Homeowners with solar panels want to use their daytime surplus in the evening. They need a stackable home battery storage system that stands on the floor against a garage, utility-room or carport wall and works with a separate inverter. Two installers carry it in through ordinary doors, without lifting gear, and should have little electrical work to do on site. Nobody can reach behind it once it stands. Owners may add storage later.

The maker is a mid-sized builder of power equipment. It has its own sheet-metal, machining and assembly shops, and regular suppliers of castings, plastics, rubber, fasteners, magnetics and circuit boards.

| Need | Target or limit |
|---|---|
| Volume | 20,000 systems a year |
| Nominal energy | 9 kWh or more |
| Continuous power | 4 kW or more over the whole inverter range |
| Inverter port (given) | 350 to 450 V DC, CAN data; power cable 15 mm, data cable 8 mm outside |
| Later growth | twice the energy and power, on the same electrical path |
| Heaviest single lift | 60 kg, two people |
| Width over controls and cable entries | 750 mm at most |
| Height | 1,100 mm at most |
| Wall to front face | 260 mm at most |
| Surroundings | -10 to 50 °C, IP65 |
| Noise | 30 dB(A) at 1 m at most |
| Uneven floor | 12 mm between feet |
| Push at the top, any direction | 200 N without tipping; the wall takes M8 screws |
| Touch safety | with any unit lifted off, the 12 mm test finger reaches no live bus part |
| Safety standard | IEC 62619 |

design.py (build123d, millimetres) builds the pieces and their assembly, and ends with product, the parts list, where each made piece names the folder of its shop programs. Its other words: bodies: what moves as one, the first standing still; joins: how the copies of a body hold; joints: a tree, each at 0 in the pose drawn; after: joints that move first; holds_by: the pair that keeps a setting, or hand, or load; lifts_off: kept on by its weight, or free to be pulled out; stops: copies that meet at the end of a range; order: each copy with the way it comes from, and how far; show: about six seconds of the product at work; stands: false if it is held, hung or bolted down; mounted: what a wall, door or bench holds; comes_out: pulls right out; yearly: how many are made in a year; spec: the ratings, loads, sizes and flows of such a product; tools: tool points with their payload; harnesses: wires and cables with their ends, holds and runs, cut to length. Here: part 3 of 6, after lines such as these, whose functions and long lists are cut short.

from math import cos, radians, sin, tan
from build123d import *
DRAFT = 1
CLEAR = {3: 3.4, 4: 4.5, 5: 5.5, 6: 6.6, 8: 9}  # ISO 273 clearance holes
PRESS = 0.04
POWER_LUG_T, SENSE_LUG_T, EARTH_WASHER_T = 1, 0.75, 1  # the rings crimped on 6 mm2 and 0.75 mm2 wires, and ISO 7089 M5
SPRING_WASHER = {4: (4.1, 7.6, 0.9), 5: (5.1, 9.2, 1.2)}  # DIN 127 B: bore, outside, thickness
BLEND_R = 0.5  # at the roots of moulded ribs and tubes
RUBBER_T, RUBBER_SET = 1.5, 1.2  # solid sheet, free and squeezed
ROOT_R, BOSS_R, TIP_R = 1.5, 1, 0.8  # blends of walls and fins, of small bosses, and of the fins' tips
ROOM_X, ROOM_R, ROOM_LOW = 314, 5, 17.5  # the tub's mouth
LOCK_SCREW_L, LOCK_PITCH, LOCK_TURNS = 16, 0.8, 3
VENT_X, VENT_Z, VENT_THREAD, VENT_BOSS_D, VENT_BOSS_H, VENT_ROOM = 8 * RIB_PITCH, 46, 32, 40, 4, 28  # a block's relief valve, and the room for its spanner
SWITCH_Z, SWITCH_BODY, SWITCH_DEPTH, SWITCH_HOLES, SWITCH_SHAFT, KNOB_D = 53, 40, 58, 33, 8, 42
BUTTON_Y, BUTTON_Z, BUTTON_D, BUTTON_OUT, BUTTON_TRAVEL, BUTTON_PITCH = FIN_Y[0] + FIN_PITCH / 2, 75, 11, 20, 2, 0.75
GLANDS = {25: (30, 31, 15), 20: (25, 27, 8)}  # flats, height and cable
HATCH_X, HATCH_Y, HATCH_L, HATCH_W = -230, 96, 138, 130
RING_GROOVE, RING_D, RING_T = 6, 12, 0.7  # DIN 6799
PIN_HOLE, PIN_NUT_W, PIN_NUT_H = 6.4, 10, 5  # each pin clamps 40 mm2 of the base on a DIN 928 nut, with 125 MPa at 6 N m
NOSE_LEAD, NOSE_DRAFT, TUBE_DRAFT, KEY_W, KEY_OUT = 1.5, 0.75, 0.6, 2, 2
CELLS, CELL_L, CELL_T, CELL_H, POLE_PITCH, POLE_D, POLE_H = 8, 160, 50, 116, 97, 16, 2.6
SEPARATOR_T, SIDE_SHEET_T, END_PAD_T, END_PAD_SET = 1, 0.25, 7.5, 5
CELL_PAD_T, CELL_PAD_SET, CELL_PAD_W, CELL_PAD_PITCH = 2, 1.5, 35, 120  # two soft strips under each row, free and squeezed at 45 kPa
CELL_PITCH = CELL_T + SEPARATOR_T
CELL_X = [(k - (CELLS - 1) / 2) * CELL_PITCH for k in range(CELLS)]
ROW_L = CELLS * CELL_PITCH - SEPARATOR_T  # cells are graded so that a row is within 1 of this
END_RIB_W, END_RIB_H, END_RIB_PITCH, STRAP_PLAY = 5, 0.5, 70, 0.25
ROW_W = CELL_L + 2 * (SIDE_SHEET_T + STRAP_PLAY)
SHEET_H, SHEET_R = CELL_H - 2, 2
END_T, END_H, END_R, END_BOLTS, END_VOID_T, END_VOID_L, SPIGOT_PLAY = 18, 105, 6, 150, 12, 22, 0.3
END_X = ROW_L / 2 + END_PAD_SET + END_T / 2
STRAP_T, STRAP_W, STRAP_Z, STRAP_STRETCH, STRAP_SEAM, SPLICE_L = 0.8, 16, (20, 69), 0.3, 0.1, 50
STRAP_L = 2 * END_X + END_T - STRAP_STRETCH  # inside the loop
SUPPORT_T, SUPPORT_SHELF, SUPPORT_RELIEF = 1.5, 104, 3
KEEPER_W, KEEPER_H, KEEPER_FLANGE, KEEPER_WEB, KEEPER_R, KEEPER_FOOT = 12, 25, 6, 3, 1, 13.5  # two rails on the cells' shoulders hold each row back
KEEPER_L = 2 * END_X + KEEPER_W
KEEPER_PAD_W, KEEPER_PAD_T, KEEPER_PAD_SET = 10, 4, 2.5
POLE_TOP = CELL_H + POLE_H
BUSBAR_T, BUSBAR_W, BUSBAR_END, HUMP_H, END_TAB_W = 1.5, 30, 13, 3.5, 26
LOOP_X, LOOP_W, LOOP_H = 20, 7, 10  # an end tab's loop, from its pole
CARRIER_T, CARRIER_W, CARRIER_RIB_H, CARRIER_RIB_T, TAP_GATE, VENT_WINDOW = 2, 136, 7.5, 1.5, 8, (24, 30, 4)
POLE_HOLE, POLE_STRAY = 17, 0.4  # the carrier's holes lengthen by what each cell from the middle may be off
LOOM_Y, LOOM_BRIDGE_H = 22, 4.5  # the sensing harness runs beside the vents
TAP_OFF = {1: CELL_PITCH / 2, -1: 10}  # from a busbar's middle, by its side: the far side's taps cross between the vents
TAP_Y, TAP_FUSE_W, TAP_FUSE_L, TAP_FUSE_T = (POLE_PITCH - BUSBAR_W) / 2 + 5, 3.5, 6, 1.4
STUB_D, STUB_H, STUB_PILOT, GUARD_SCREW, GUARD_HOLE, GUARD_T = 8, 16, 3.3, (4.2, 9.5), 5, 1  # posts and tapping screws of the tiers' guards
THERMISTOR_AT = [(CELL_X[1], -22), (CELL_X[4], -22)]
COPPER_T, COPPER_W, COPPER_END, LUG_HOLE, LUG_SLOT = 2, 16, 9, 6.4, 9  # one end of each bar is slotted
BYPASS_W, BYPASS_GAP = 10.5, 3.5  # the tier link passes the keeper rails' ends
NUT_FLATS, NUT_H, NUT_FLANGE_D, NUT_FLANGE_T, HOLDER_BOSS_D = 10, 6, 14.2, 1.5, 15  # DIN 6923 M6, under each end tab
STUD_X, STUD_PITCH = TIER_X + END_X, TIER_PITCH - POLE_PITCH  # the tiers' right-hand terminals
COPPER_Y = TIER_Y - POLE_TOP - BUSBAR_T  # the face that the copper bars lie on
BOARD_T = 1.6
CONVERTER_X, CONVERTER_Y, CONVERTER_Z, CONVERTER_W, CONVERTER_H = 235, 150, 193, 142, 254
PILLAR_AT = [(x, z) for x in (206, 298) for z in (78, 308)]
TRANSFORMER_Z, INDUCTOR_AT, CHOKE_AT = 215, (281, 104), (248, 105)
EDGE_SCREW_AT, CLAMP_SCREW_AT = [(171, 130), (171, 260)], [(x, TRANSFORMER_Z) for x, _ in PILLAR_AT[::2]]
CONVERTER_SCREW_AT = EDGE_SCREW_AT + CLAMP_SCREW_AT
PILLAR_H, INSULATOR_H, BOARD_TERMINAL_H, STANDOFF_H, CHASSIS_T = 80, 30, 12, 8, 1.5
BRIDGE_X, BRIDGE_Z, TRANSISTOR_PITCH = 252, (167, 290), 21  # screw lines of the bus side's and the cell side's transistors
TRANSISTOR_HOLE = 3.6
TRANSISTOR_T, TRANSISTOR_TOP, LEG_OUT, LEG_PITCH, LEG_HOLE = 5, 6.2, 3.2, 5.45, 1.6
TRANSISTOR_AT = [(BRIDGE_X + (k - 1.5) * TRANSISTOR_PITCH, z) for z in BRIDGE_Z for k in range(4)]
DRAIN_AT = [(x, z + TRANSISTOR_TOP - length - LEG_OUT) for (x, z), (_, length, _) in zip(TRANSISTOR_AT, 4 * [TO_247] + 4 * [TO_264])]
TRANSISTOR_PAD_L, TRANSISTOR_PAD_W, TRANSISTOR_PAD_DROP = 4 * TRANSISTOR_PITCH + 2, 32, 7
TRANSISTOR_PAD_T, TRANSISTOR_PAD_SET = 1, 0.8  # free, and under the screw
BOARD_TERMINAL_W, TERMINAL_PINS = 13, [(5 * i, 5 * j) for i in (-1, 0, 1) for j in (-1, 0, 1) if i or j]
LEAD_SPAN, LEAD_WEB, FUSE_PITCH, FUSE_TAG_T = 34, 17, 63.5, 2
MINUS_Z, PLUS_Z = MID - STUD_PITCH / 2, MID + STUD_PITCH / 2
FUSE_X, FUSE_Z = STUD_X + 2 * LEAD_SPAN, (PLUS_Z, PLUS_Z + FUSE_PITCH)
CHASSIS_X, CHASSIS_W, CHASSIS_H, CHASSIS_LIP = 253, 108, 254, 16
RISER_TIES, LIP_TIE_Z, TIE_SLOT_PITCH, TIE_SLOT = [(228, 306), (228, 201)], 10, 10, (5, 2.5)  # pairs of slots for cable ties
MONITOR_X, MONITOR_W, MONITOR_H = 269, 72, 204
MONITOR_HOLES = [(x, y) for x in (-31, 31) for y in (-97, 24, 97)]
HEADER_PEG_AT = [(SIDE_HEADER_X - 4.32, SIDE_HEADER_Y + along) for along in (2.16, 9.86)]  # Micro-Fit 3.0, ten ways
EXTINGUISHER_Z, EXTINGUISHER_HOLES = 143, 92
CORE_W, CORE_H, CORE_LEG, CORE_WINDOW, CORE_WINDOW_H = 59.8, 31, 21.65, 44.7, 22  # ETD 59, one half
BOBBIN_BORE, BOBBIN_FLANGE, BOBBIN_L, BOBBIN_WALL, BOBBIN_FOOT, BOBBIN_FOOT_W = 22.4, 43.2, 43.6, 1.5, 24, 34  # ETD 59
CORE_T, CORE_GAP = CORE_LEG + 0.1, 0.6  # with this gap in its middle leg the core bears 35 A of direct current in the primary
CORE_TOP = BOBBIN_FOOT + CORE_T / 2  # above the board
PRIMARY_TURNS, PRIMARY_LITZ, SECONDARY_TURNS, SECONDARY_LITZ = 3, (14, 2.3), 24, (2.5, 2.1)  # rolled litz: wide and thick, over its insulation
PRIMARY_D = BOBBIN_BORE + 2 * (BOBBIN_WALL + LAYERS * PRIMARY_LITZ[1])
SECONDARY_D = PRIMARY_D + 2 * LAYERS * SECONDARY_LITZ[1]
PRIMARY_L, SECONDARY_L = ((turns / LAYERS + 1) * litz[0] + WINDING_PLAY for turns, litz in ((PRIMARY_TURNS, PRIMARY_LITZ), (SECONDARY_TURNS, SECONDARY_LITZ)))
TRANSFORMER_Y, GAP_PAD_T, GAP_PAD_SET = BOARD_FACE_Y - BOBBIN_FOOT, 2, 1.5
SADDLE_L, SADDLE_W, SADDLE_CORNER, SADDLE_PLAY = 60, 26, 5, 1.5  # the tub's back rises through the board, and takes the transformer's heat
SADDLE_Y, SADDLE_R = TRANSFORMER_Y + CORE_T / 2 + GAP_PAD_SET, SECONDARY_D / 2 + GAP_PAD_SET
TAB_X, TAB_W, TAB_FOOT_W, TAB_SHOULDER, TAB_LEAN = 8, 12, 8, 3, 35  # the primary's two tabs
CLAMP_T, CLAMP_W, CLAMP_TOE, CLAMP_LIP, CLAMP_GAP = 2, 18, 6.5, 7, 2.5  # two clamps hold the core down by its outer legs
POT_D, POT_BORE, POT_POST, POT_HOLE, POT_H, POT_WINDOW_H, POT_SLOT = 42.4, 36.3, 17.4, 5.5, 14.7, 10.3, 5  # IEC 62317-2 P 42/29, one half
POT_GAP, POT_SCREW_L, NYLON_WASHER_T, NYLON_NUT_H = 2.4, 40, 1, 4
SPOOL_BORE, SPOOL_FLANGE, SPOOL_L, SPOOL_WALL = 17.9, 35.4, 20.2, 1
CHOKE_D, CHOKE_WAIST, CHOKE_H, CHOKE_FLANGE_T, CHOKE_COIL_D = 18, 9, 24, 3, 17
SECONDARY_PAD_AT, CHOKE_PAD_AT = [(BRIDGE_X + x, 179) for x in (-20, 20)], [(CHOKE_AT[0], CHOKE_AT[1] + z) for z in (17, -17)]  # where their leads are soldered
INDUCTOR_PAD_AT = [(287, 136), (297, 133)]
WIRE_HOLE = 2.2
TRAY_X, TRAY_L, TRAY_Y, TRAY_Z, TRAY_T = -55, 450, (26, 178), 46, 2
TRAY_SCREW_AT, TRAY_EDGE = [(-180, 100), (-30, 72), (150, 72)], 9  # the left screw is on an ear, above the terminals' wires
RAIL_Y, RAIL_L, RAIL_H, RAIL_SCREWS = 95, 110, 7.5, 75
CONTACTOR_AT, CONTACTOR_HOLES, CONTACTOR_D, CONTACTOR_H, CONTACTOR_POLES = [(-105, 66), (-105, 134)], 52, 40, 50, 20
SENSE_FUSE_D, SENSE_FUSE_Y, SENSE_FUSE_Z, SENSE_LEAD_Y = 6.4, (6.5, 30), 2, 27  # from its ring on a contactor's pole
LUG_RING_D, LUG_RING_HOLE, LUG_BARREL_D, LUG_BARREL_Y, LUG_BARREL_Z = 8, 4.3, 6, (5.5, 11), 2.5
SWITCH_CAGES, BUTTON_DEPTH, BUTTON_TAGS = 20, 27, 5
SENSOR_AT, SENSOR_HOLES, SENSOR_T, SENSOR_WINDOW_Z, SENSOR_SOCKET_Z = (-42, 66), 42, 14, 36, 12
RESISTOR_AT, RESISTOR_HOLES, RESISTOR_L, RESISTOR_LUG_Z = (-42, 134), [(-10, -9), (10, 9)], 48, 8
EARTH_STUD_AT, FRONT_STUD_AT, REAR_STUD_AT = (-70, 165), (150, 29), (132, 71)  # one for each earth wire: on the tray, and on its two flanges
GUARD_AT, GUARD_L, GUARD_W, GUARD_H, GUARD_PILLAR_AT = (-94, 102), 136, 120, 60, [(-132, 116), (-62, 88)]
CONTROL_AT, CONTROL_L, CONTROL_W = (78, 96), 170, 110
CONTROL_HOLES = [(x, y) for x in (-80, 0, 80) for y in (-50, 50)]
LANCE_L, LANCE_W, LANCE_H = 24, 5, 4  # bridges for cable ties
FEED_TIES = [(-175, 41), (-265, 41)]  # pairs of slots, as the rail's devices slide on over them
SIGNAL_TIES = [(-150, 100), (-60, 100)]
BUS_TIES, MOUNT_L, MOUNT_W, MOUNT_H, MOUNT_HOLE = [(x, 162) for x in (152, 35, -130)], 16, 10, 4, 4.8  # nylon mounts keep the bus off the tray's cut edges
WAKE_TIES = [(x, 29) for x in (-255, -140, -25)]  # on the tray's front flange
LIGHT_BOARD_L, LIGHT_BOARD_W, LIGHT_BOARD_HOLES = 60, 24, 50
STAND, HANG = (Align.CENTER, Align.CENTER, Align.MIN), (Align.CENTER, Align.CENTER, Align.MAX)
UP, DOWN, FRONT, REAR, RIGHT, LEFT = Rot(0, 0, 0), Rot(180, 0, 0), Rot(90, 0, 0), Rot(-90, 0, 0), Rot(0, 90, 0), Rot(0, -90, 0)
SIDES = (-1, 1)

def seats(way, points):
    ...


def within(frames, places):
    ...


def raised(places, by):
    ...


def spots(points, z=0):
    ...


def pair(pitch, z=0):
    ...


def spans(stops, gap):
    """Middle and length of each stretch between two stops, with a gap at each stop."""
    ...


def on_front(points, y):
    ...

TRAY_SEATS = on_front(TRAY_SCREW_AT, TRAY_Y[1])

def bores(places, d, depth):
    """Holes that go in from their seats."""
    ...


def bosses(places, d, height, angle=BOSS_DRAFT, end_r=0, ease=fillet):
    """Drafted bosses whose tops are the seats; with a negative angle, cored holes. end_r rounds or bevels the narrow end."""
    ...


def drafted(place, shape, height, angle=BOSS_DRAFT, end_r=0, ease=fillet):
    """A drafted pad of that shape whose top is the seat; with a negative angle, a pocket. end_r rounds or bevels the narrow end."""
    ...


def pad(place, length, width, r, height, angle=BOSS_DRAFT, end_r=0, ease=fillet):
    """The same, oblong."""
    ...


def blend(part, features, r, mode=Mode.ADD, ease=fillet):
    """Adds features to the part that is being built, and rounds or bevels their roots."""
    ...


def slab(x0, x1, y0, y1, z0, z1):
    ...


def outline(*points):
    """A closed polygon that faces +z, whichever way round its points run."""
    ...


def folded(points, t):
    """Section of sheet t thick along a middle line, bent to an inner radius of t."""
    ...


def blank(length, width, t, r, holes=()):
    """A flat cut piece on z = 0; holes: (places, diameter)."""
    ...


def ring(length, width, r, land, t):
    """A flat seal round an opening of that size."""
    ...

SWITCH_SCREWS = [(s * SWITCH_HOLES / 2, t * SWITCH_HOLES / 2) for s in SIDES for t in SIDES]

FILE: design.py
def make_side_sheet():
    return blank(ROW_L, SHEET_H, SIDE_SHEET_T, SHEET_R)


def make_cell_pad():
    """Drawn free; the keeper rails squeeze it by a quarter."""
    return blank(ROW_L, CELL_PAD_W, CELL_PAD_T, 3)


def keeper_section():
    with BuildSketch() as section:
        Rectangle(KEEPER_W, KEEPER_H, align=(Align.CENTER, Align.MIN))
        with Locations(*[(s * KEEPER_W / 2, KEEPER_H / 2) for s in SIDES]):
            Rectangle(KEEPER_W - KEEPER_WEB, KEEPER_H - 2 * KEEPER_FLANGE, mode=Mode.SUBTRACT)
        fillet(section.vertices(), KEEPER_R)
    return section.sketch


def make_keeper_rail():
    """An I-beam whose lower flange runs out under two tier bolts. A row's transport shock of 3.7 kN bends the pair with 100 MPa."""
    with BuildPart() as part:
        with BuildSketch(Plane.YZ):
            add(keeper_section())
        extrude(amount=KEEPER_L / 2, both=True)
        with BuildSketch(Plane.XZ):
            with Locations(*[(s * KEEPER_L / 2, KEEPER_FLANGE) for s in SIDES]):
                RectangleRounded(2 * KEEPER_FOOT, KEEPER_H, KEEPER_R, align=(Align.CENTER, Align.MIN))
        extrude(amount=KEEPER_W, both=True, mode=Mode.SUBTRACT)
        with Locations(*pair(2 * END_X)):
            Hole(CLEAR[6] / 2)
    return part.part


def make_keeper_pad():
    """Drawn free; it presses the cells toward the tub with 650 N, and insulates them from the rail."""
    return blank(ROW_L, KEEPER_PAD_W, KEEPER_PAD_T, 2)


def make_end_plate():
    """The straps pass over its two ribs while the row is in the press, and drop into their seats."""
    web = (END_T - END_VOID_T) / 2
    inner = (POLE_PITCH - END_VOID_L - 3 * web) / 2
    with BuildPart() as part:
        with BuildSketch():
            RectangleRounded(END_T, ROW_W, END_R)
            with Locations(*[(END_T / 2, s * END_RIB_PITCH / 2) for s in SIDES]):
                RectangleRounded(2 * END_RIB_H, END_RIB_W, 0.4)
            with GridLocations(0, POLE_PITCH, 1, 2):
                RectangleRounded(END_VOID_T, END_VOID_L, 2.5, mode=Mode.SUBTRACT)
            with GridLocations(0, inner + web, 1, 2):
                RectangleRounded(END_VOID_T, inner, 2.5, mode=Mode.SUBTRACT)
            with GridLocations(0, END_BOLTS, 1, 2):
                Circle(CLEAR[6] / 2, mode=Mode.SUBTRACT)
        extrude(amount=END_H)
        with Locations(*[(END_T / 2 + END_RIB_H, 0, z + STRAP_W / 2) for z in STRAP_Z]):  # seats of the straps
            Box(2 * END_RIB_H, ROW_W, STRAP_W + 2 * STRAP_PLAY, mode=Mode.SUBTRACT)
    return part.part


def make_strap():
    """A round-edged band bent into a loop, whose ends meet under the splice; drawn unstretched."""
    with BuildPart() as part:
        add(ring(STRAP_L, ROW_W, END_R, STRAP_T, STRAP_W))
        with Locations((END_X + END_T / 2, 0)):
            Box(4 * STRAP_T, STRAP_SEAM, STRAP_W, align=STAND, mode=Mode.SUBTRACT)
    return part.part


def make_strap_splice():
    """Laps both ends of a strap, and is laser welded to each across its width; the seam carries 625 N."""
    return blank(SPLICE_L, STRAP_W, STRAP_T, 2)


def make_tier_support():
    """An angle: the back leg leads the cells' heat into the tub, and the shelf carries the tier."""
    shelf, ear = -ROW_W / 2 - STRAP_T - SUPPORT_T / 2, (END_BOLTS + KEEPER_W) / 2
    with BuildPart() as part:
        with BuildSketch(Plane.YZ):
            add(folded([(ear, SUPPORT_T / 2), (shelf, SUPPORT_T / 2), (shelf, SUPPORT_SHELF)], SUPPORT_T))
        extrude(amount=ROW_L / 2, both=True)
        fillet(part.edges().filter_by(Axis.Y).group_by(Axis.Z)[-1], 3)
        with BuildSketch() as ears:  # under the end plates, with a relief beside the bend
            RectangleRounded(2 * END_X + END_T, 2 * ear, 3)
            with Locations((0, -ear)):
                Rectangle(ROW_L + 2 * SUPPORT_RELIEF, 2 * SUPPORT_RELIEF, mode=Mode.SUBTRACT)
            fillet([v for v in ears.vertices() if abs(v.X) < END_X], 1)
        extrude(amount=SUPPORT_T)
        fillet([part.edges().sort_by_distance((s * ROW_L / 2, SUPPORT_RELIEF - ear, SUPPORT_T / 2))[0] for s in SIDES], 1)
        with GridLocations(2 * END_X, END_BOLTS, 2, 2):
            Hole(CLEAR[6] / 2)
    return part.part


BUSBAR_AT = [((a + b) / 2, (1 if k % 2 else -1) * POLE_PITCH / 2) for k, (a, b) in enumerate(zip(CELL_X, CELL_X[1:]))]
PARTITION_AT = [(x, -y) for x, y in BUSBAR_AT]
LOOM_TIE_X = [8.5 - ROW_L / 2, *[x for x, _ in BUSBAR_AT], ROW_L / 2 - 8.5]


def tap_spots(upper):
    """Where the taps leave a tier's end tabs and busbars, from its minus on. The upper tier's minus is the lower one's plus, and has none."""
    bars = [(x - (1 - 2 * upper) * TAP_OFF[side], side) for x, y in BUSBAR_AT for side in SIDES if side * y > 0]
    return [(x, side * TAP_Y) for x, side in [(CELL_X[-1], 1), *bars[::-1], (CELL_X[0], 1)][upper:]]


def loom_windows():
    """The openings under the carrier's tie bridges."""
    return [pad(Pos(x, LOOM_Y, CARRIER_T + 2), 8, 6, 0.8, CARRIER_T + 2, 3, BLEND_R) for x in LOOM_TIE_X]


def make_busbar_carrier():
    """Lies on the cells under the busbars; its walls part the busbars, with a gate for each tap, and leave the vents open. Its posts carry the guard."""
    inner, outer, rib_top = (POLE_PITCH - BUSBAR_W) / 2 - 2, CARRIER_W / 2 - 1.6, CARRIER_T + CARRIER_RIB_H
    ends = [s * (ROW_L - 4 + TAP_GATE) / 2 for s in SIDES]
    gates = {1: CELL_X, -1: [x + s * TAP_OFF[-1] for x, y in BUSBAR_AT if y < 0 for s in SIDES]}
    with BuildPart() as part:
        add(pad(Pos(0, 0, CARRIER_T), ROW_L, CARRIER_W, 2, CARRIER_T, DRAFT))
        blend(part, [*[pad(Pos(0, s * outer, rib_top), ROW_L - 4, CARRIER_RIB_T, 0.6, CARRIER_RIB_H + 1, DRAFT) for s in SIDES],
                     *[pad(Pos(x, s * inner, rib_top), length, CARRIER_RIB_T, 0.6, CARRIER_RIB_H + 1, DRAFT) for s in SIDES for x, length in spans(ends + gates[s], TAP_GATE)],
                     *[pad(Pos(x, LOOM_Y, CARRIER_T + LOOM_BRIDGE_H), 13, 3, 0.6, LOOM_BRIDGE_H + 1, DRAFT) for x in LOOM_TIE_X]], 0.6)
        blend(part, [pad(Pos(x, y / abs(y) * (inner + outer) / 2, rib_top - 1), CARRIER_RIB_T, outer - inner, 0.6, CARRIER_RIB_H, DRAFT, BLEND_R) for x, y in PARTITION_AT], BLEND_R)
        blend(part, bosses(spots(PARTITION_AT, STUB_H), STUB_D, STUB_H - 1, TUBE_DRAFT), 0.4)
        add([*loom_windows(), bosses(spots(PARTITION_AT, STUB_H), STUB_PILOT, STUB_H - CARRIER_T, -TUBE_DRAFT, TIP_R)], mode=Mode.SUBTRACT)
        with BuildSketch():
            for x in CELL_X:
                with Locations(*[(x, s * POLE_PITCH / 2) for s in SIDES]):
                    SlotOverall(POLE_HOLE + 2 * POLE_STRAY * abs(x) / CELL_PITCH, POLE_HOLE)
            with GridLocations(CELL_PITCH, 0, CELLS, 1):
                RectangleRounded(*VENT_WINDOW)
            with Locations(*THERMISTOR_AT):
                RectangleRounded(18, 8, 2)
        extrude(amount=CARRIER_T, mode=Mode.SUBTRACT)
    return part.part


def make_tier_guard():
    """Keeps tools and fingers off the busbars, and with two tongues off the terminals; the cells vent through its windows."""
    side, tip, root = CARRIER_W / 2, END_X + END_T / 2 + 2, POLE_PITCH - CARRIER_W / 2
    half = [(ROW_L / 2, -side), (ROW_L / 2, root), (tip, root), (tip, side)]
    with BuildPart() as part:
        with BuildSketch() as flat:
            add(outline(*half, *[(-x, y) for x, y in half[::-1]]))
            fillet(flat.vertices(), 4)
            with GridLocations(CELL_PITCH, 0, CELLS, 1):
                RectangleRounded(*VENT_WINDOW, mode=Mode.SUBTRACT)
            with Locations(*PARTITION_AT):
                Circle(GUARD_HOLE / 2, mode=Mode.SUBTRACT)
        extrude(amount=GUARD_T)
    return part.part


def make_cell_busbar():
    """Laser welded on two poles; the hump gives as the cells swell."""
    end, z = CELL_PITCH / 2 + BUSBAR_END, BUSBAR_T / 2
    with BuildPart() as part:
        with BuildSketch(Plane.XZ):
            add(folded([(-end, z), (-3 - HUMP_H, z), (-3, z + HUMP_H), (3, z + HUMP_H), (3 + HUMP_H, z), (end, z)], BUSBAR_T))
        extrude(amount=BUSBAR_W / 2, both=True)
        fillet(part.edges().filter_by(Axis.Z), 3)
        add(bores(pair(CELL_PITCH, BUSBAR_T), 3, BUSBAR_T), mode=Mode.SUBTRACT)  # the welder's camera finds the pole here
    return part.part


def make_end_tab():
    """From the last pole of a tier, at the origin, to its M6 terminal. Its soft loop gives the 1.75 that half a row may swell, with under 250 N."""
    span, z = END_X - CELL_X[-1], BUSBAR_T / 2
    near, far = (LOOP_X + s * LOOP_W / 2 for s in SIDES)
    with BuildPart() as part:
        with BuildSketch(Plane.XZ):
            add(folded([(-BUSBAR_END, z), (near, z), (near, z + LOOP_H), (far, z + LOOP_H), (far, z), (span + END_T / 2, z)], BUSBAR_T))
        extrude(amount=END_TAB_W / 2, both=True)
        ends = part.edges().filter_by(Axis.Z).group_by(Axis.X)
        fillet(ends[0] + ends[-1], 3)
        Hole(1.5)
        with Locations((span, 0)):
            Hole(LUG_HOLE / 2)
    return part.part


HOLDER_Z = END_H - CELL_PAD_SET


def make_terminal_holder():
    """Its spigot drops into a void of the end plate, which takes the bolt's torque, and the welded end tab keeps it there.
    Its boss only keeps the flange nut from turning: bolt and nut clamp bar and tab metal on metal, with 40 MPa."""
    top = POLE_TOP - NUT_FLANGE_T - HOLDER_Z
    with BuildSketch() as pocket:
        RegularPolygon((NUT_FLATS - PRESS) / 2, 6, major_radius=False)
    with BuildPart() as part:
        add(pad(Pos(0, 0, 2.5), END_T, END_VOID_L + 5, 2, 2.5, DRAFT))
        blend(part, bosses([Pos(0, 0, top)], HOLDER_BOSS_D, top - 1, DRAFT), TIP_R)
        blend(part, pad(Pos(0, 0, top - 2), 1.6, END_VOID_L + 3, 0.7, top - 3, DRAFT), BLEND_R)
        add(pad(UP, END_VOID_T - SPIGOT_PLAY, END_VOID_L - SPIGOT_PLAY, 2.5, 10, -DRAFT))
        add([pad(Pos(0, 0, -10) * DOWN, END_VOID_T - 4, END_VOID_L - 4, 1, 10, -DRAFT, BLEND_R), drafted(Pos(0, 0, top), pocket.sketch, top - 2.5, -0.55)], mode=Mode.SUBTRACT)
    return part.part


def bar_holes(span):
    """A round hole at the origin, and a slot that takes up 1.7 each way."""
    with BuildSketch() as holes:
        Circle(LUG_HOLE / 2)
        with Locations((span, 0)):
            SlotOverall(LUG_SLOT, LUG_HOLE)
    return holes.sketch


def make_link_bar():
    with BuildPart() as part:
        with BuildSketch():
            RectangleRounded(STUD_PITCH + 2 * COPPER_END, COPPER_W, 2)
            with Locations((-STUD_PITCH / 2, 0)):
                add(bar_holes(STUD_PITCH), mode=Mode.SUBTRACT)
        extrude(amount=COPPER_T)
    return part.part


def make_tier_link():
    """A C that joins the two tiers in series, round the ends of their keeper rails."""
    inner = KEEPER_W / 2 + BYPASS_GAP
    with BuildPart() as part:
        with BuildSketch() as flat:
            with Locations((0, -COPPER_W / 2)):
                Rectangle(STUD_PITCH + 2 * COPPER_END, COPPER_W / 2 + inner + BYPASS_W, align=(Align.CENTER, Align.MIN))
                Rectangle(STUD_PITCH - 4 * COPPER_END, COPPER_W / 2 + inner, align=(Align.CENTER, Align.MIN), mode=Mode.SUBTRACT)
            fillet(flat.vertices(), 2)
            with Locations((-STUD_PITCH / 2, 0)):
                add(bar_holes(STUD_PITCH), mode=Mode.SUBTRACT)
        extrude(amount=COPPER_T)
    return part.part


def make_output_bar():
    """A Z from a terminal at the origin down to the converter."""
    high, low = COPPER_T / 2, COPPER_Y - (CONVERTER_Y - BOARD_T - BOARD_TERMINAL_H) + COPPER_T / 2
    with BuildPart() as part:
        with BuildSketch(Plane.XZ):
            add(folded([(-COPPER_END, high), (LEAD_WEB, high), (LEAD_WEB, low), (LEAD_SPAN + COPPER_END, low)], COPPER_T))
        extrude(amount=COPPER_W / 2, both=True)
        ends = part.edges().filter_by(Axis.Z).group_by(Axis.X)
        fillet(ends[0] + ends[-1], 2)
        extrude(bar_holes(LEAD_SPAN), amount=COPPER_T - low, both=True, mode=Mode.SUBTRACT)
    return part.part


# ---- Converter and monitor
def on_converter(points):
    return [(x - CONVERTER_X, z - CONVERTER_Z) for x, z in points]


def on_chassis(points):
    return [(x - CHASSIS_X, z - CONVERTER_Z) for x, z in points]


MONITOR_AT = [(MONITOR_X + x, CONVERTER_Z + y) for x, y in MONITOR_HOLES]
INSULATOR_AT = [(FUSE_X, z) for z in FUSE_Z]
EXTINGUISHER_AT = [(FUSE_X, EXTINGUISHER_Z + s * EXTINGUISHER_HOLES / 2) for s in SIDES]
BOARD_TERMINAL_AT = [(STUD_X + LEAD_SPAN, z) for z in (MINUS_Z, FUSE_Z[1])]
TAB_AT, TAB_SLOT = [(BRIDGE_X + s * TAB_X, TRANSFORMER_Z + (PRIMARY_L + COPPER_T) / 2) for s in SIDES], (TAB_FOOT_W + COPPER_T, COPPER_T + 0.4)


def make_converter_board():
    legs = [(x + k * LEG_PITCH, z) for x, z in DRAIN_AT for k in (-1, 0, 1)] + [(x + u, z + v) for x, z in BOARD_TERMINAL_AT for u, v in TERMINAL_PINS]
    with BuildPart() as part:
        add(blank(CONVERTER_W, CONVERTER_H, BOARD_T, 3, [(on_converter(points), d) for points, d in ((PILLAR_AT + CONVERTER_SCREW_AT, 4.3), (TRANSISTOR_AT, TRANSISTOR_HOLE), (legs, LEG_HOLE), (SECONDARY_PAD_AT + INDUCTOR_PAD_AT + CHOKE_PAD_AT, WIRE_HOLE), ([INDUCTOR_AT], CLEAR[5]))]))
        with BuildSketch():
            with Locations(*on_converter(TAB_AT)):
                SlotOverall(*TAB_SLOT)
            with Locations(*on_converter([(BRIDGE_X, TRANSFORMER_Z)])):
                RectangleRounded(SADDLE_L + 2 * SADDLE_PLAY, SADDLE_W + 2 * SADDLE_PLAY, SADDLE_CORNER + SADDLE_PLAY)
        extrude(amount=BOARD_T, mode=Mode.SUBTRACT)
    return part.part


def make_monitor_board():
    return blank(MONITOR_W, MONITOR_H, BOARD_T, 3, [(MONITOR_HOLES, 3.2), (HEADER_PEG_AT, 3)])


def make_monitor_bracket():
    y, z = (CHASSIS_H - CHASSIS_T) / 2, CHASSIS_T / 2
    with BuildPart() as part:
        with BuildSketch(Plane.YZ):
            add(folded([(-y, CHASSIS_LIP), (-y, z), (y, z), (y, CHASSIS_LIP)], CHASSIS_T))
        extrude(amount=CHASSIS_W / 2, both=True)
        fillet(part.edges().filter_by(Axis.Y).group_by(Axis.Z)[-1], 3)
        for points, d in ((PILLAR_AT, CLEAR[4]), (INSULATOR_AT, CLEAR[6]), (MONITOR_AT, STANDOFF_D), (EXTINGUISHER_AT, CLINCH[4][0])):
            add(bores(spots(on_chassis(points), CHASSIS_T), d, CHASSIS_T), mode=Mode.SUBTRACT)
        for plane, points in ((Plane.XY, on_chassis(RISER_TIES)), (Plane.XZ, [(MONITOR_X - CHASSIS_X, LIP_TIE_Z)])):
            with BuildSketch(plane):
                with Locations(*within(spots(points), pair(TIE_SLOT_PITCH))):
                    SlotOverall(*TIE_SLOT, rotation=90)
            extrude(amount=CHASSIS_H, both=True, mode=Mode.SUBTRACT)
    return part.part


def make_transistor_pad():
    """Drawn free; the transistors squeeze it by a fifth as the board comes down on its bosses."""
    return blank(TRANSISTOR_PAD_L, TRANSISTOR_PAD_W, TRANSISTOR_PAD_T, 2, [([(x - BRIDGE_X, TRANSISTOR_PAD_DROP) for x, _ in TRANSISTOR_AT[:4]], TRANSISTOR_HOLE)])


def make_transformer_pad():
    """Lies on the saddle, whose flats are z = 0, and is drawn free. It takes 11 W from winding and core, which stay within 35 K of the tub."""
    axis = SADDLE_Y - TRANSFORMER_Y
    with BuildPart() as part:
        with BuildSketch(Plane.XZ):
            with Locations((0, axis)):
                Circle(SADDLE_R)
            split(bisect_by=Plane.XZ.offset(-GAP_PAD_T))
            Rectangle(SADDLE_L - 2 * BOSS_R, GAP_PAD_T, align=(Align.CENTER, Align.MIN))
            with Locations((0, axis)):
                Circle(SADDLE_R - GAP_PAD_T, mode=Mode.SUBTRACT)
        extrude(amount=SADDLE_W / 2 - BOSS_R, both=True)
    return part.part


def make_core_half():
    """ETD 59; the outer legs mate on z = 0, and the middle one is ground back for the air gap."""
    with BuildPart() as part:
        Box(CORE_W, CORE_T, CORE_H, align=STAND)
        with BuildSketch():
            Circle(CORE_WINDOW / 2)
            Circle(CORE_LEG / 2, mode=Mode.SUBTRACT)
        extrude(amount=CORE_WINDOW_H, mode=Mode.SUBTRACT)
        Cylinder(CORE_LEG / 2 + 1, CORE_GAP / 2, align=STAND, mode=Mode.SUBTRACT)
    return part.part


def coil_former(bore, flange, length, wall):
    """Half section of a tube between two flanges."""
    end = length / 2
    half = [(bore / 2 + 0.2, end), (flange / 2, end), (flange / 2, end - wall), (bore / 2 + wall, end - wall - 0.3)]
    with BuildSketch() as section:
        add(outline((bore / 2, 0), *half, *[(r, -z) for r, z in half[::-1]]))
        fillet(section.vertices().group_by(Axis.X)[2], 0.4)
    return section.sketch


def make_bobbin():
    """ETD 59; each flange runs out in a foot that stands on the board. Bore and flanges taper for the mould."""
    end = BOBBIN_L / 2
    with BuildPart() as part:
        with BuildSketch(Plane.XZ):
            add(coil_former(BOBBIN_BORE, 2.6 * BOBBIN_FOOT, BOBBIN_L, BOBBIN_WALL))
        revolve(axis=Axis.Z)
        with BuildSketch():
            Circle(BOBBIN_FLANGE / 2)
            with Locations((0, -BOBBIN_FOOT)):
                Rectangle(BOBBIN_FOOT_W, 12, align=(Align.CENTER, Align.MIN))
        extrude(amount=end, both=True, mode=Mode.INTERSECT)
        for s in SIDES:
            add(slab(-BOBBIN_FOOT_W / 2, BOBBIN_FOOT_W / 2, -BOBBIN_FOOT, 1.6 - BOBBIN_FOOT, s * end, s * (end + 2.5)))
    return part.part

def tab_outline():
    inner, outer, lean = TAB_X - TAB_W / 2, TAB_X + TAB_W / 2, radians(TAB_LEAN)
    toe, clear = -BOBBIN_FOOT - BOARD_T - 1.4, BOBBIN_BORE / 2 + BOBBIN_WALL + 0.2
    top = [(x, (x * sin(lean) - clear) / cos(lean)) for x in (outer, inner)]
    foot = [(TAB_X + s * TAB_FOOT_W / 2, y) for s, y in ((-1, -BOBBIN_FOOT + 1), (-1, toe), (1, toe), (1, -BOBBIN_FOOT + 1))]
    with BuildSketch() as flat:
        add(outline(*top, (inner, TAB_SHOULDER - BOBBIN_FOOT), *foot, (outer, TAB_SHOULDER - BOBBIN_FOOT)))
        fillet(flat.vertices(), 1)
    return flat.sketch


def make_winding_tab():
    """Soldered to an end of the primary's litz, beside the bobbin's tube; its foot passes through the board."""
    with BuildPart() as part:
        with BuildSketch(Plane.XY.offset(-COPPER_T / 2)):
            add(tab_outline())
        extrude(amount=COPPER_T)
    return part.part


def winding(inner, outer, length):
    with BuildPart() as part:
        Cylinder(outer / 2, length)
        Hole(inner / 2)
    return part.part


def make_primary_winding():
    """A turn and a half of flat litz down the bobbin, and as much back over them; they lose 2 W. Each end is folded out flat on its tab."""
    with BuildPart() as part:
        add(winding(BOBBIN_BORE + 2 * BOBBIN_WALL, PRIMARY_D, PRIMARY_L))
        with BuildSketch(Plane.XY.offset(PRIMARY_L / 2)):
            add(tab_outline())
            Rectangle(BOBBIN_FLANGE, 2 * (BOBBIN_FOOT - TAB_SHOULDER - 1), mode=Mode.INTERSECT)
            mirror(about=Plane.YZ)
        extrude(amount=-PRIMARY_LITZ[1])
    return part.part


def make_secondary_winding():
    """Two layers of 12 turns of triple-insulated litz; they stop short of the primary's ends."""
    return winding(PRIMARY_D, SECONDARY_D, SECONDARY_L)


def make_core_clamp():
    """A Z from a screw of the board, at the origin, up over the core."""
    side = BRIDGE_X - CORE_W / 2 - CLAMP_SCREW_AT[0][0]
    web, low, high = side - CLAMP_GAP - CLAMP_T / 2, CLAMP_T / 2, CORE_TOP + RUBBER_SET + CLAMP_T / 2
    with BuildPart() as part:
        with BuildSketch(Plane.XZ):
            add(folded([(-CLAMP_TOE, low), (web, low), (web, high), (side + CLAMP_LIP, high)], CLAMP_T))
        extrude(amount=CLAMP_W / 2, both=True)
        ends = part.edges().filter_by(Axis.Z).group_by(Axis.X)
        fillet(ends[0] + ends[-1], 2)
        Hole(CLEAR[4] / 2)
    return part.part


def make_core_pad():
    """An adhesive-backed cushion for the ferrite, drawn free; it and the clamp give 0.3 between them, and press with 90 N."""
    return blank(CLAMP_LIP, CLAMP_W, RUBBER_T, 1.5)


def make_pot_core():
    """One half of the series inductor's core; its rim mates on z = 0, and its post is ground back for the air gap."""
    with BuildPart() as part:
        with BuildSketch(Plane.XZ) as section:
            add(outline((POT_HOLE / 2, POT_GAP / 2), (POT_POST / 2, POT_GAP / 2), (POT_POST / 2, POT_WINDOW_H), (POT_BORE / 2, POT_WINDOW_H),
                        (POT_BORE / 2, 0), (POT_D / 2, 0), (POT_D / 2, POT_H), (POT_HOLE / 2, POT_H)))
            chamfer(section.vertices().group_by(Axis.Y)[-1], 0.5)
        revolve(axis=Axis.Z)
        with BuildSketch():  # slots for the leads
            with GridLocations(0, POT_D, 1, 2):
                SlotOverall(POT_D - POT_BORE + 2 * POT_SLOT, POT_SLOT, rotation=90)
        extrude(amount=POT_H, mode=Mode.SUBTRACT)
    return part.part


def make_spool():
    """P 42/29; bore and flanges taper for the mould."""
    with BuildPart() as part:
        with BuildSketch(Plane.XZ):
            add(coil_former(SPOOL_BORE, SPOOL_FLANGE, SPOOL_L, SPOOL_WALL))
        revolve(axis=Axis.Z)
    return part.part


def make_inductor_winding():
    """16 turns of litz: 40 microhenry, which with the transformer's leakage passes 2.5 kW at a phase shift of 22 degrees."""
    return winding(SPOOL_BORE + 2 * SPOOL_WALL, SPOOL_FLANGE - 2, SPOOL_L - 2 * SPOOL_WALL - 1.6)


def make_choke_core():
    """One half of the bus filter's drum core; the mating face lies on z = 0."""
    with BuildPart() as part:
        Cylinder(CHOKE_WAIST / 2, CHOKE_H / 2, align=STAND)
        with Locations((0, 0, CHOKE_H / 2)):
            Cylinder(CHOKE_D / 2, CHOKE_FLANGE_T, align=HANG)
        chamfer(part.edges().filter_by(GeomType.CIRCLE).group_by(SortBy.RADIUS)[-1], 0.5)
    return part.part


def make_choke_winding():
    """16 turns of enamelled wire."""
    return winding(CHOKE_WAIST, CHOKE_COIL_D, CHOKE_H - 2 * CHOKE_FLANGE_T)


# ---- Gear tray of the link unit
RAIL_SCREW_AT = [(HATCH_X, RAIL_Y + s * RAIL_SCREWS / 2) for s in SIDES]
CONTACTOR_SCREW_AT = [(x + s * CONTACTOR_HOLES / 2, y) for x, y in CONTACTOR_AT for s in SIDES]
SENSOR_SCREW_AT = [(SENSOR_AT[0], SENSOR_AT[1] + s * SENSOR_HOLES / 2) for s in SIDES]
RESISTOR_SCREW_AT = [(RESISTOR_AT[0] + x, RESISTOR_AT[1] + y) for x, y in RESISTOR_HOLES]
CONTROL_SCREW_AT = [(CONTROL_AT[0] + x, CONTROL_AT[1] + y) for x, y in CONTROL_HOLES]
TRAY_NUT_AT = RAIL_SCREW_AT + CONTACTOR_SCREW_AT + SENSOR_SCREW_AT + GUARD_PILLAR_AT
STUD_SEATS = spots([EARTH_STUD_AT], TRAY_Z) + on_front([FRONT_STUD_AT], TRAY_Y[0]) + on_front([REAR_STUD_AT], TRAY_Y[1] - TRAY_T)
EAR_T = 3  # mounting ears of contactor, sensor, resistor and extinguisher


def make_contactor_guard():
    """Covers the bare terminals that a tool could reach from the hatch."""
    return blank(GUARD_L, GUARD_W, GUARD_T, 6, [([(x - GUARD_AT[0], y - GUARD_AT[1]) for x, y in GUARD_PILLAR_AT], CLEAR[4])])


def lance(length):
    with BuildPart() as tool:
        with BuildSketch(Plane.XZ):
            Trapezoid(length, LANCE_H, 45, align=(Align.CENTER, Align.MIN))
        extrude(amount=LANCE_W / 2, both=True)
    return tool.part


def make_gear_tray():
    """A Z: the rear flange is screwed to the tub's back, and the front one reaches down to its floor."""
    y0, y1, z = TRAY_Y[0] + TRAY_T / 2, TRAY_Y[1] - TRAY_T / 2, TRAY_Z - TRAY_T / 2
    (ear_x, ear_z), flange = TRAY_SCREW_AT[0], TRAY_SCREW_AT[1][1] + TRAY_EDGE
    with BuildPart() as part:
        with BuildSketch(Plane.YZ.offset(TRAY_X)):
            add(folded([(y0, ROOM_LOW + 0.4), (y0, z), (y1, z), (y1, flange)], TRAY_T))
        extrude(amount=TRAY_L / 2, both=True)
        ends = part.edges().filter_by(Axis.Y).group_by(Axis.Z)
        fillet(ends[0] + ends[-1], 3)
        add(slab(ear_x - 2 * TRAY_EDGE, ear_x + 2 * TRAY_EDGE, TRAY_Y[1] - TRAY_T, TRAY_Y[1], flange, ear_z + TRAY_EDGE))
        fillet([e for e in part.edges().filter_by(Axis.Y) if abs(e.center().X - ear_x) < 3 * TRAY_EDGE], 3)
        for z, s, mode in ((0, 1, Mode.ADD), (-TRAY_T, -1, Mode.SUBTRACT)):
            with Locations(*raised(spots(SIGNAL_TIES, TRAY_Z) + on_front(WAKE_TIES, TRAY_Y[0]), z)):
                add(lance(LANCE_L + s * TRAY_T * tan(radians(22.5))), mode=mode)
        for points, d in ((TRAY_NUT_AT, CLINCH[4][0]), (RESISTOR_SCREW_AT, CLINCH[3][0]), (CONTROL_SCREW_AT, STANDOFF_D), (BUS_TIES, MOUNT_HOLE)):
            add(bores(spots(points, TRAY_Z), d, TRAY_T), mode=Mode.SUBTRACT)
        add([bores(raised(TRAY_SEATS, TRAY_T), CLEAR[4], TRAY_T), bores(STUD_SEATS, 5, TRAY_T)], mode=Mode.SUBTRACT)
        with BuildSketch(Plane.XY.offset(TRAY_Z)):
            with Locations(*FEED_TIES):
                with GridLocations(0, TIE_SLOT_PITCH, 1, 2):
                    SlotOverall(*TIE_SLOT)
        extrude(amount=-TRAY_T, mode=Mode.SUBTRACT)
    return part.part


def make_control_board():
    return blank(CONTROL_L, CONTROL_W, BOARD_T, 3, [(CONTROL_HOLES, 3.2)])


def make_light_board():
    return blank(LIGHT_BOARD_L, LIGHT_BOARD_W, BOARD_T, 2, [(pair(LIGHT_BOARD_HOLES), 3.2)])


# ---- Standard parts
CLINCH = {3: (4.2, 6.3, 1.5), 4: (5.4, 7.9, 2)}  # shank, body, height
STANDOFF_D = 4.2
PAN_HEAD = {3: (5.6, 2.4), 4: (8, 3.1), 4.2: (8, 3.5), 5: (9.5, 3.7)}  # ISO 7045, and the tapping screw
HEX_HEAD = {6: (10, 4), 8: (13, 5.3)}  # ISO 4017


def hexagon(flats, z0, z1):
    with BuildPart() as part:
        with BuildSketch(Plane.XY.offset(z0)):
            RegularPolygon(flats / 2, 6, major_radius=False)
        extrude(amount=z1 - z0)
    return part.part


def shank(d, length):
    with BuildPart() as part:
        Cylinder(d / 2, length, align=HANG)
        chamfer(part.edges().sort_by(Axis.Z)[0], min(0.12 * d, 0.6))
    return part.part


def make_button_screw(length):
    """ISO 7380, M4."""
    with BuildPart() as part:
        with BuildSketch(Plane.XZ):
            with BuildLine():
                Polyline((1.55, 2.2), (0, 2.2), (0, 0), (3.8, 0), (3.8, 0.35))
                RadiusArc((3.8, 0.35), (1.55, 2.2), -4)
            make_face()
        revolve(axis=Axis.Z)
        add(shank(4, length))
        add(hexagon(2.5, 0.9, 2.2), mode=Mode.SUBTRACT)
    return part.part


def make_countersunk_screw(length):
    """ISO 10642, M4."""
    with BuildPart() as part:
        Cone(2, 4.48, 2.48, align=HANG)
        add(shank(4, length))
        add(hexagon(2.5, -1.8, 0), mode=Mode.SUBTRACT)
    return part.part


def make_pan_screw(d, length):
    head, high = PAN_HEAD[d]
    with BuildPart() as part:
        Cylinder(head / 2, high, align=STAND)
        fillet(part.edges().sort_by(Axis.Z)[-1], high / 2)
        add(shank(d, length))
        with Locations((0, 0, high)):
            Box(0.9 * d, 0.2 * d, high / 2, align=HANG, mode=Mode.SUBTRACT)
            Box(0.2 * d, 0.9 * d, high / 2, align=HANG, mode=Mode.SUBTRACT)
    return part.part


def make_tapping_screw(d, length):
    tip = 0.8 * d
    with BuildPart() as part:
        add(make_pan_screw(d, length - tip))
        with Locations((0, 0, -length)):
            Cone(0.1 * d, d / 2, tip + 0.12 * d, align=STAND)
    return part.part


def make_hex_bolt(d, length):
    flats, high = HEX_HEAD[d]
    with BuildPart() as part:
        add(hexagon(flats, 0, high))
        add(shank(d, length))
    return part.part


def make_socket_screw(d, length, head, high, key, shoulder=None):
    """A cap screw, or with shoulder = (diameter, length) a shoulder screw."""
    neck = shoulder[1] if shoulder else 0
    with BuildPart() as part:
        add(shank(d, length))
        if shoulder:
            Cylinder(shoulder[0] / 2, neck, align=STAND)
        with Locations((0, 0, neck)):
            Cylinder(head / 2, high, align=STAND)
        chamfer(part.edges().sort_by(Axis.Z)[-1], 0.5)
        add(hexagon(key, neck + 0.45 * high, neck + high), mode=Mode.SUBTRACT)
    return part.part


def make_lock_screw():
    """ISO 4028 M5; its dog point stands on z = 0."""
    with BuildPart() as part:
        Cylinder(1.75, LOCK_SCREW_L, align=STAND)
        with Locations((0, 0, LOCK_SCREW_L)):
            add(shank(5, LOCK_SCREW_L - 2.5))
        add(hexagon(2.5, LOCK_SCREW_L - 3, LOCK_SCREW_L), mode=Mode.SUBTRACT)
    return part.part


def make_flange_nut():
    """DIN 6923 M6, flange up; its face lies on z = 0."""
    with BuildPart() as part:
        Cylinder(NUT_FLANGE_D / 2, NUT_FLANGE_T, align=HANG)
        add(hexagon(NUT_FLATS, -NUT_H, 0))
        Hole(3)
    return part.part


def make_nut(d, flats, high):
    with BuildPart() as part:
        Cylinder(0.58 * flats, high, align=STAND)
        chamfer(part.edges().filter_by(GeomType.CIRCLE), 0.07 * flats)
        add(hexagon(flats, 0, high), mode=Mode.INTERSECT)
        Hole(d / 2)
    return part.part


def make_pin_nut():
    """DIN 928 M6, as welded."""
    with BuildPart() as part:
        Box(PIN_NUT_W, PIN_NUT_W, PIN_NUT_H, align=STAND)
        chamfer(part.edges().filter_by(Axis.Z), 1)
        Hole(3)
    return part.part


def make_sleeve(bore, outside, high, align=STAND):
    with BuildPart() as part:
        Cylinder(outside / 2, high, align=align)
        Hole(bore / 2)
    return part.part


def make_clinch_nut(d):
    neck, body, high = CLINCH[d]
    with BuildPart() as part:
        Cylinder(body / 2, high, align=STAND)
        Cylinder(neck / 2, 0.9, align=HANG)
        Hole(d / 2)
    return part.part


def make_stop_ring():
    """DIN 6799; it is open toward +x."""
    with BuildPart() as part:
        with BuildSketch():
            Circle(RING_D / 2)
            Circle(RING_GROOVE / 2, mode=Mode.SUBTRACT)
            Rectangle(RING_D, 5.3, align=(Align.MIN, Align.CENTER), mode=Mode.SUBTRACT)
        extrude(amount=RING_T)
    return part.part


def make_blind_standoff():
    """Drawn as set, like the open ones: its head, which has sunk flush into the sheet, is left out"""
    with BuildPart() as part:
        Cylinder(STANDOFF_D / 2, STANDOFF_H, align=STAND)
        add(bores([Pos(0, 0, STANDOFF_H)], 3, STANDOFF_H / 2), mode=Mode.SUBTRACT)
    return part.part


def make_spring_washer(d):
    """Drawn pressed flat."""
    _, outside, t = SPRING_WASHER[d]
    with BuildPart() as part:
        add(make_sleeve(*SPRING_WASHER[d]))
        with Locations(Pos(outside / 2, 0, t / 2) * Rot(30, 0, 0)):
            Box(outside, 0.3, 4 * t, mode=Mode.SUBTRACT)
    return part.part


def make_tie_mount():
    """A saddle with a slot for the tie; its split stem snaps into the sheet."""
    stem, catch = MOUNT_HOLE / 2 - 0.1, TRAY_T + 0.1
    with BuildPart() as part:
        with BuildSketch(Plane.XZ):
            add(outline((0, 0), (stem, 0), (stem, -catch), (stem + 0.6, -catch), (stem + 0.6, -catch - 0.5), (stem - 0.6, -catch - 4), (0, -catch - 4)))
        revolve(axis=Axis.Z)
        Box(MOUNT_L, 2, catch + 4, align=HANG, mode=Mode.SUBTRACT)
        add(pad(Pos(0, 0, MOUNT_H), MOUNT_L, MOUNT_W, 2, MOUNT_H, end_r=1))
        with Locations((0, 0, MOUNT_H / 2)):
            Box(5.2, 2 * MOUNT_W, 1.6, mode=Mode.SUBTRACT)
    return part.part


def make_earth_stud():
    with BuildPart() as part:
        Cylinder(2.5, 12, align=STAND)
        chamfer(part.edges().sort_by(Axis.Z)[-1], 0.6)
    return part.part


def make_pillar(high):
    with BuildPart() as part:
        add(hexagon(7, 0, high))
        add(shank(4, 8))
        add(bores([Pos(0, 0, high)], 4, 10), mode=Mode.SUBTRACT)
    return part.part


# ---- Bought units
def make_vent():
    with BuildPart() as part:
        add(shank(12, 8))
        add(hexagon(17, 0, 4))
        Cylinder(8, 7.5, align=STAND)
        with Locations((0, 0, 5)):  # breathing slots under the cap
            with PolarLocations(7.5, 6):
                Box(3, 4, 1.5, mode=Mode.SUBTRACT)
        add(bores([Pos(0, 0, -8) * DOWN], 7, 11), mode=Mode.SUBTRACT)
    return part.part


def make_relief_valve():
    """It breathes through a membrane; at 4 kPa its sprung cap lifts, and lets the cells' vent gas out behind the block through 320 mm2."""
    with BuildPart() as part:
        add([shank(VENT_THREAD, 8), hexagon(36, 0, 6)])
        Cylinder(17.5, 16, align=STAND)
        fillet(part.edges().sort_by(Axis.Z)[-1], 1.5)
        add(bores([Pos(0, 0, -8) * DOWN], 24, 21), mode=Mode.SUBTRACT)
        with Locations((0, 0, 10)):  # outlets under the cap
            with PolarLocations(14, 6):
                Box(9, 9, 6, mode=Mode.SUBTRACT)
        with Locations((0, 0, 5)):  # the valve's plate
            Cylinder(13, 2, align=HANG)
    return part.part


def make_tap_fuse():
    """Its wire leaves at the origin."""
    return slab(-TAP_FUSE_W / 2, TAP_FUSE_W / 2, 0, TAP_FUSE_L, 0, TAP_FUSE_T)


def ringed(t, d, start, stop, z):
    """An M4 ring whose underside is the origin, and a round body that lies along y."""
    with BuildPart() as part:
        add(bores([Pos(0, stop, z) * REAR], d, stop - start))
        fillet(part.edges().filter_by(GeomType.CIRCLE), BLEND_R)
        with BuildSketch():
            Circle(LUG_RING_D / 2)
            Rectangle(3.5, start + 2, align=(Align.CENTER, Align.MIN))
            Circle(LUG_RING_HOLE / 2, mode=Mode.SUBTRACT)
        extrude(amount=t)
    return part.part


def make_power_lug():
    return ringed(POWER_LUG_T, LUG_BARREL_D, *LUG_BARREL_Y, LUG_BARREL_Z)


def make_sense_fuse():
    return ringed(SENSE_LUG_T, SENSE_FUSE_D, *SENSE_FUSE_Y, SENSE_FUSE_Z)


def make_gland(d):
    """EN 60423 thread, 1.5 pitch."""
    flats, high, cable = GLANDS[d]
    with BuildPart() as part:
        Cylinder(0.47 * flats, high, align=STAND)
        fillet(part.edges().sort_by(Axis.Z)[-1], 0.2 * flats)
        add([shank(d, 9), hexagon(flats, 0, 6), hexagon(flats, 8, 0.65 * high)])
        Hole(cable / 2)
    return part.part


def make_gland_plug(d):
    """Seals a gland until the installer's cable takes its place."""
    _, high, cable = GLANDS[d]
    with BuildPart() as part:
        with Locations((0, 0, high)):
            Cylinder(cable / 2 + 1.5, 2, align=STAND)
            add(shank(cable, 20))
    return part.part


def make_insulator():
    with BuildPart() as part:
        Cylinder(12, INSULATOR_H, align=STAND)
        with BuildSketch(Plane.XY.offset(0.3 * INSULATOR_H)):
            RegularPolygon(15, 8)
        extrude(amount=0.4 * INSULATOR_H)
        add(bores([Pos(0, 0, INSULATOR_H), Pos(0, 0, 0) * DOWN], 6, 10.5), mode=Mode.SUBTRACT)
    return part.part


def make_fuse():
    with BuildPart() as part:
        add(blank(COPPER_W, FUSE_PITCH + 2 * COPPER_END, FUSE_TAG_T, 2, [([(0, s * FUSE_PITCH / 2) for s in SIDES], CLEAR[6])]))
        with BuildSketch(Plane.XZ):
            RectangleRounded(24, 20, 3, align=(Align.CENTER, Align.MIN))
        extrude(amount=19, both=True)
    return part.part


def make_board_terminal():
    with BuildPart() as part:
        Box(BOARD_TERMINAL_W, BOARD_TERMINAL_W, BOARD_TERMINAL_H, align=STAND)
        Hole(3)
        with Locations(*TERMINAL_PINS):
            Box(1, 1, 3.5, align=HANG)
    return part.part


def make_transistor(width, length, hole):
    """It lies under the board with its tab on the pad and its legs bent up; its hole is the origin."""
    end = TRANSISTOR_TOP - length
    with BuildPart() as part:
        add(slab(-width / 2, width / 2, end, TRANSISTOR_TOP, -TRANSISTOR_T, 0))
        Hole(hole / 2)
        with BuildSketch(*[Plane.YZ.offset(k * LEG_PITCH) for k in (-1, 0, 1)]):
            add(folded([(end + 0.5, -2.4), (end - LEG_OUT, -2.4), (end - LEG_OUT, BOARD_T + 1.4)], 0.6))
        extrude(amount=0.6, both=True)
    return part.part


def make_thermistor():
    return blank(12, 5, 3, 2)


def make_extinguisher():
    with BuildPart() as part:
        add(blank(14, EXTINGUISHER_HOLES + 12, EAR_T, 3, [([(0, s * EXTINGUISHER_HOLES / 2) for s in SIDES], CLEAR[4])]))
        add(blank(26, EXTINGUISHER_HOLES - 16, 20, 3))
        add(bores(seats(LEFT, [(-13, y, 12) for y in (-20, 0, 20)]), 5, 2), mode=Mode.SUBTRACT)  # nozzles, toward the cells
    return part.part


def make_isolator():
    with BuildPart() as part:
        with BuildSketch():
            RectangleRounded(SWITCH_BODY, SWITCH_BODY, 2.5)
        extrude(amount=-SWITCH_DEPTH)
        add([bores([Pos(0, 0, 0)], SWITCH_SHAFT, 14), bores(spots(SWITCH_SCREWS), 3, 9)], mode=Mode.SUBTRACT)
        with Locations((0, 0, -SWITCH_DEPTH)):  # four cage terminals
            with GridLocations(SWITCH_CAGES, SWITCH_CAGES, 2, 2):
                Box(8, 8, 10, align=STAND, mode=Mode.SUBTRACT)
    return part.part


def make_isolator_knob():
    low, face = 2.6, 8.5
    with BuildPart() as part:
        with Locations((0, 0, low)):
            Cylinder(KNOB_D / 2, face - low, align=STAND)
        fillet(part.edges().sort_by(Axis.Z)[-1], 1.2)
        with Locations((0, 0, face)):  # a dish for the fingers, crossed by the grip bar
            Cone(KNOB_D / 2 - 12, KNOB_D / 2 - 2, 4, align=HANG, mode=Mode.SUBTRACT)
        add(pad(Pos(0, 0, face + 0.5), KNOB_D - 5, 6, 2.5, 5, 3))
        add(bores([Pos(0, 0, low)], SWITCH_SHAFT - 0.1, low + 14))
    return part.part


def make_button_body():
    with BuildPart() as part:
        add(shank(12, BUTTON_DEPTH - 5))
        add(hexagon(16, 0, 8))
        add(bores([Pos(0, 0, 8)], BUTTON_D + 0.2, 7), mode=Mode.SUBTRACT)
        with Locations(*pair(BUTTON_TAGS, -BUTTON_DEPTH)):
            Box(0.5, 2.8, 5, align=STAND)
    return part.part


def make_button():
    with BuildPart() as part:
        with Locations((0, 0, BUTTON_OUT)):
            Cylinder(BUTTON_D / 2, BUTTON_OUT - 1 - BUTTON_TRAVEL, align=HANG)
        fillet(part.edges().sort_by(Axis.Z)[-1], 2)
    return part.part


def make_contactor():
    with BuildPart() as part:
        add(blank(CONTACTOR_HOLES + 11, 14, EAR_T, 5, [(pair(CONTACTOR_HOLES), CLEAR[4])]))
        Cylinder(CONTACTOR_D / 2, CONTACTOR_H - 2, align=STAND)
        with Locations((0, 0, CONTACTOR_H - 2)):
            Box(2, 34, 9, align=STAND)  # barrier between the poles
            with GridLocations(CONTACTOR_POLES, 0, 2, 1):
                Cylinder(4.5, 2, align=STAND)
        add(bores(pair(CONTACTOR_POLES, CONTACTOR_H), 4, 9), mode=Mode.SUBTRACT)
    return part.part


def make_current_sensor():
    with BuildPart() as part:
        add(blank(SENSOR_T, SENSOR_HOLES + 10, EAR_T, 3, [([(0, s * SENSOR_HOLES / 2) for s in SIDES], CLEAR[4])]))
        add(blank(SENSOR_T, 28, 46, 2))
        add(bores([Pos(SENSOR_T / 2, 0, SENSOR_WINDOW_Z) * RIGHT], 11, SENSOR_T), mode=Mode.SUBTRACT)
        with Locations((SENSOR_T / 2, 0, SENSOR_SOCKET_Z)):  # JST XH, four ways
            Box(11, 12.6, 6, mode=Mode.SUBTRACT)
    return part.part


def make_resistor():
    with BuildPart() as part:
        add(blank(28, 27, EAR_T, 1, [(RESISTOR_HOLES, CLEAR[3])]))
        with BuildSketch(Plane.XZ):
            RectangleRounded(13, 14, 2, align=(Align.CENTER, Align.MIN))
        extrude(amount=13.5, both=True)
        add(bores([Pos(0, -RESISTOR_L / 2, RESISTOR_LUG_Z) * FRONT], 2, RESISTOR_L))
    return part.part
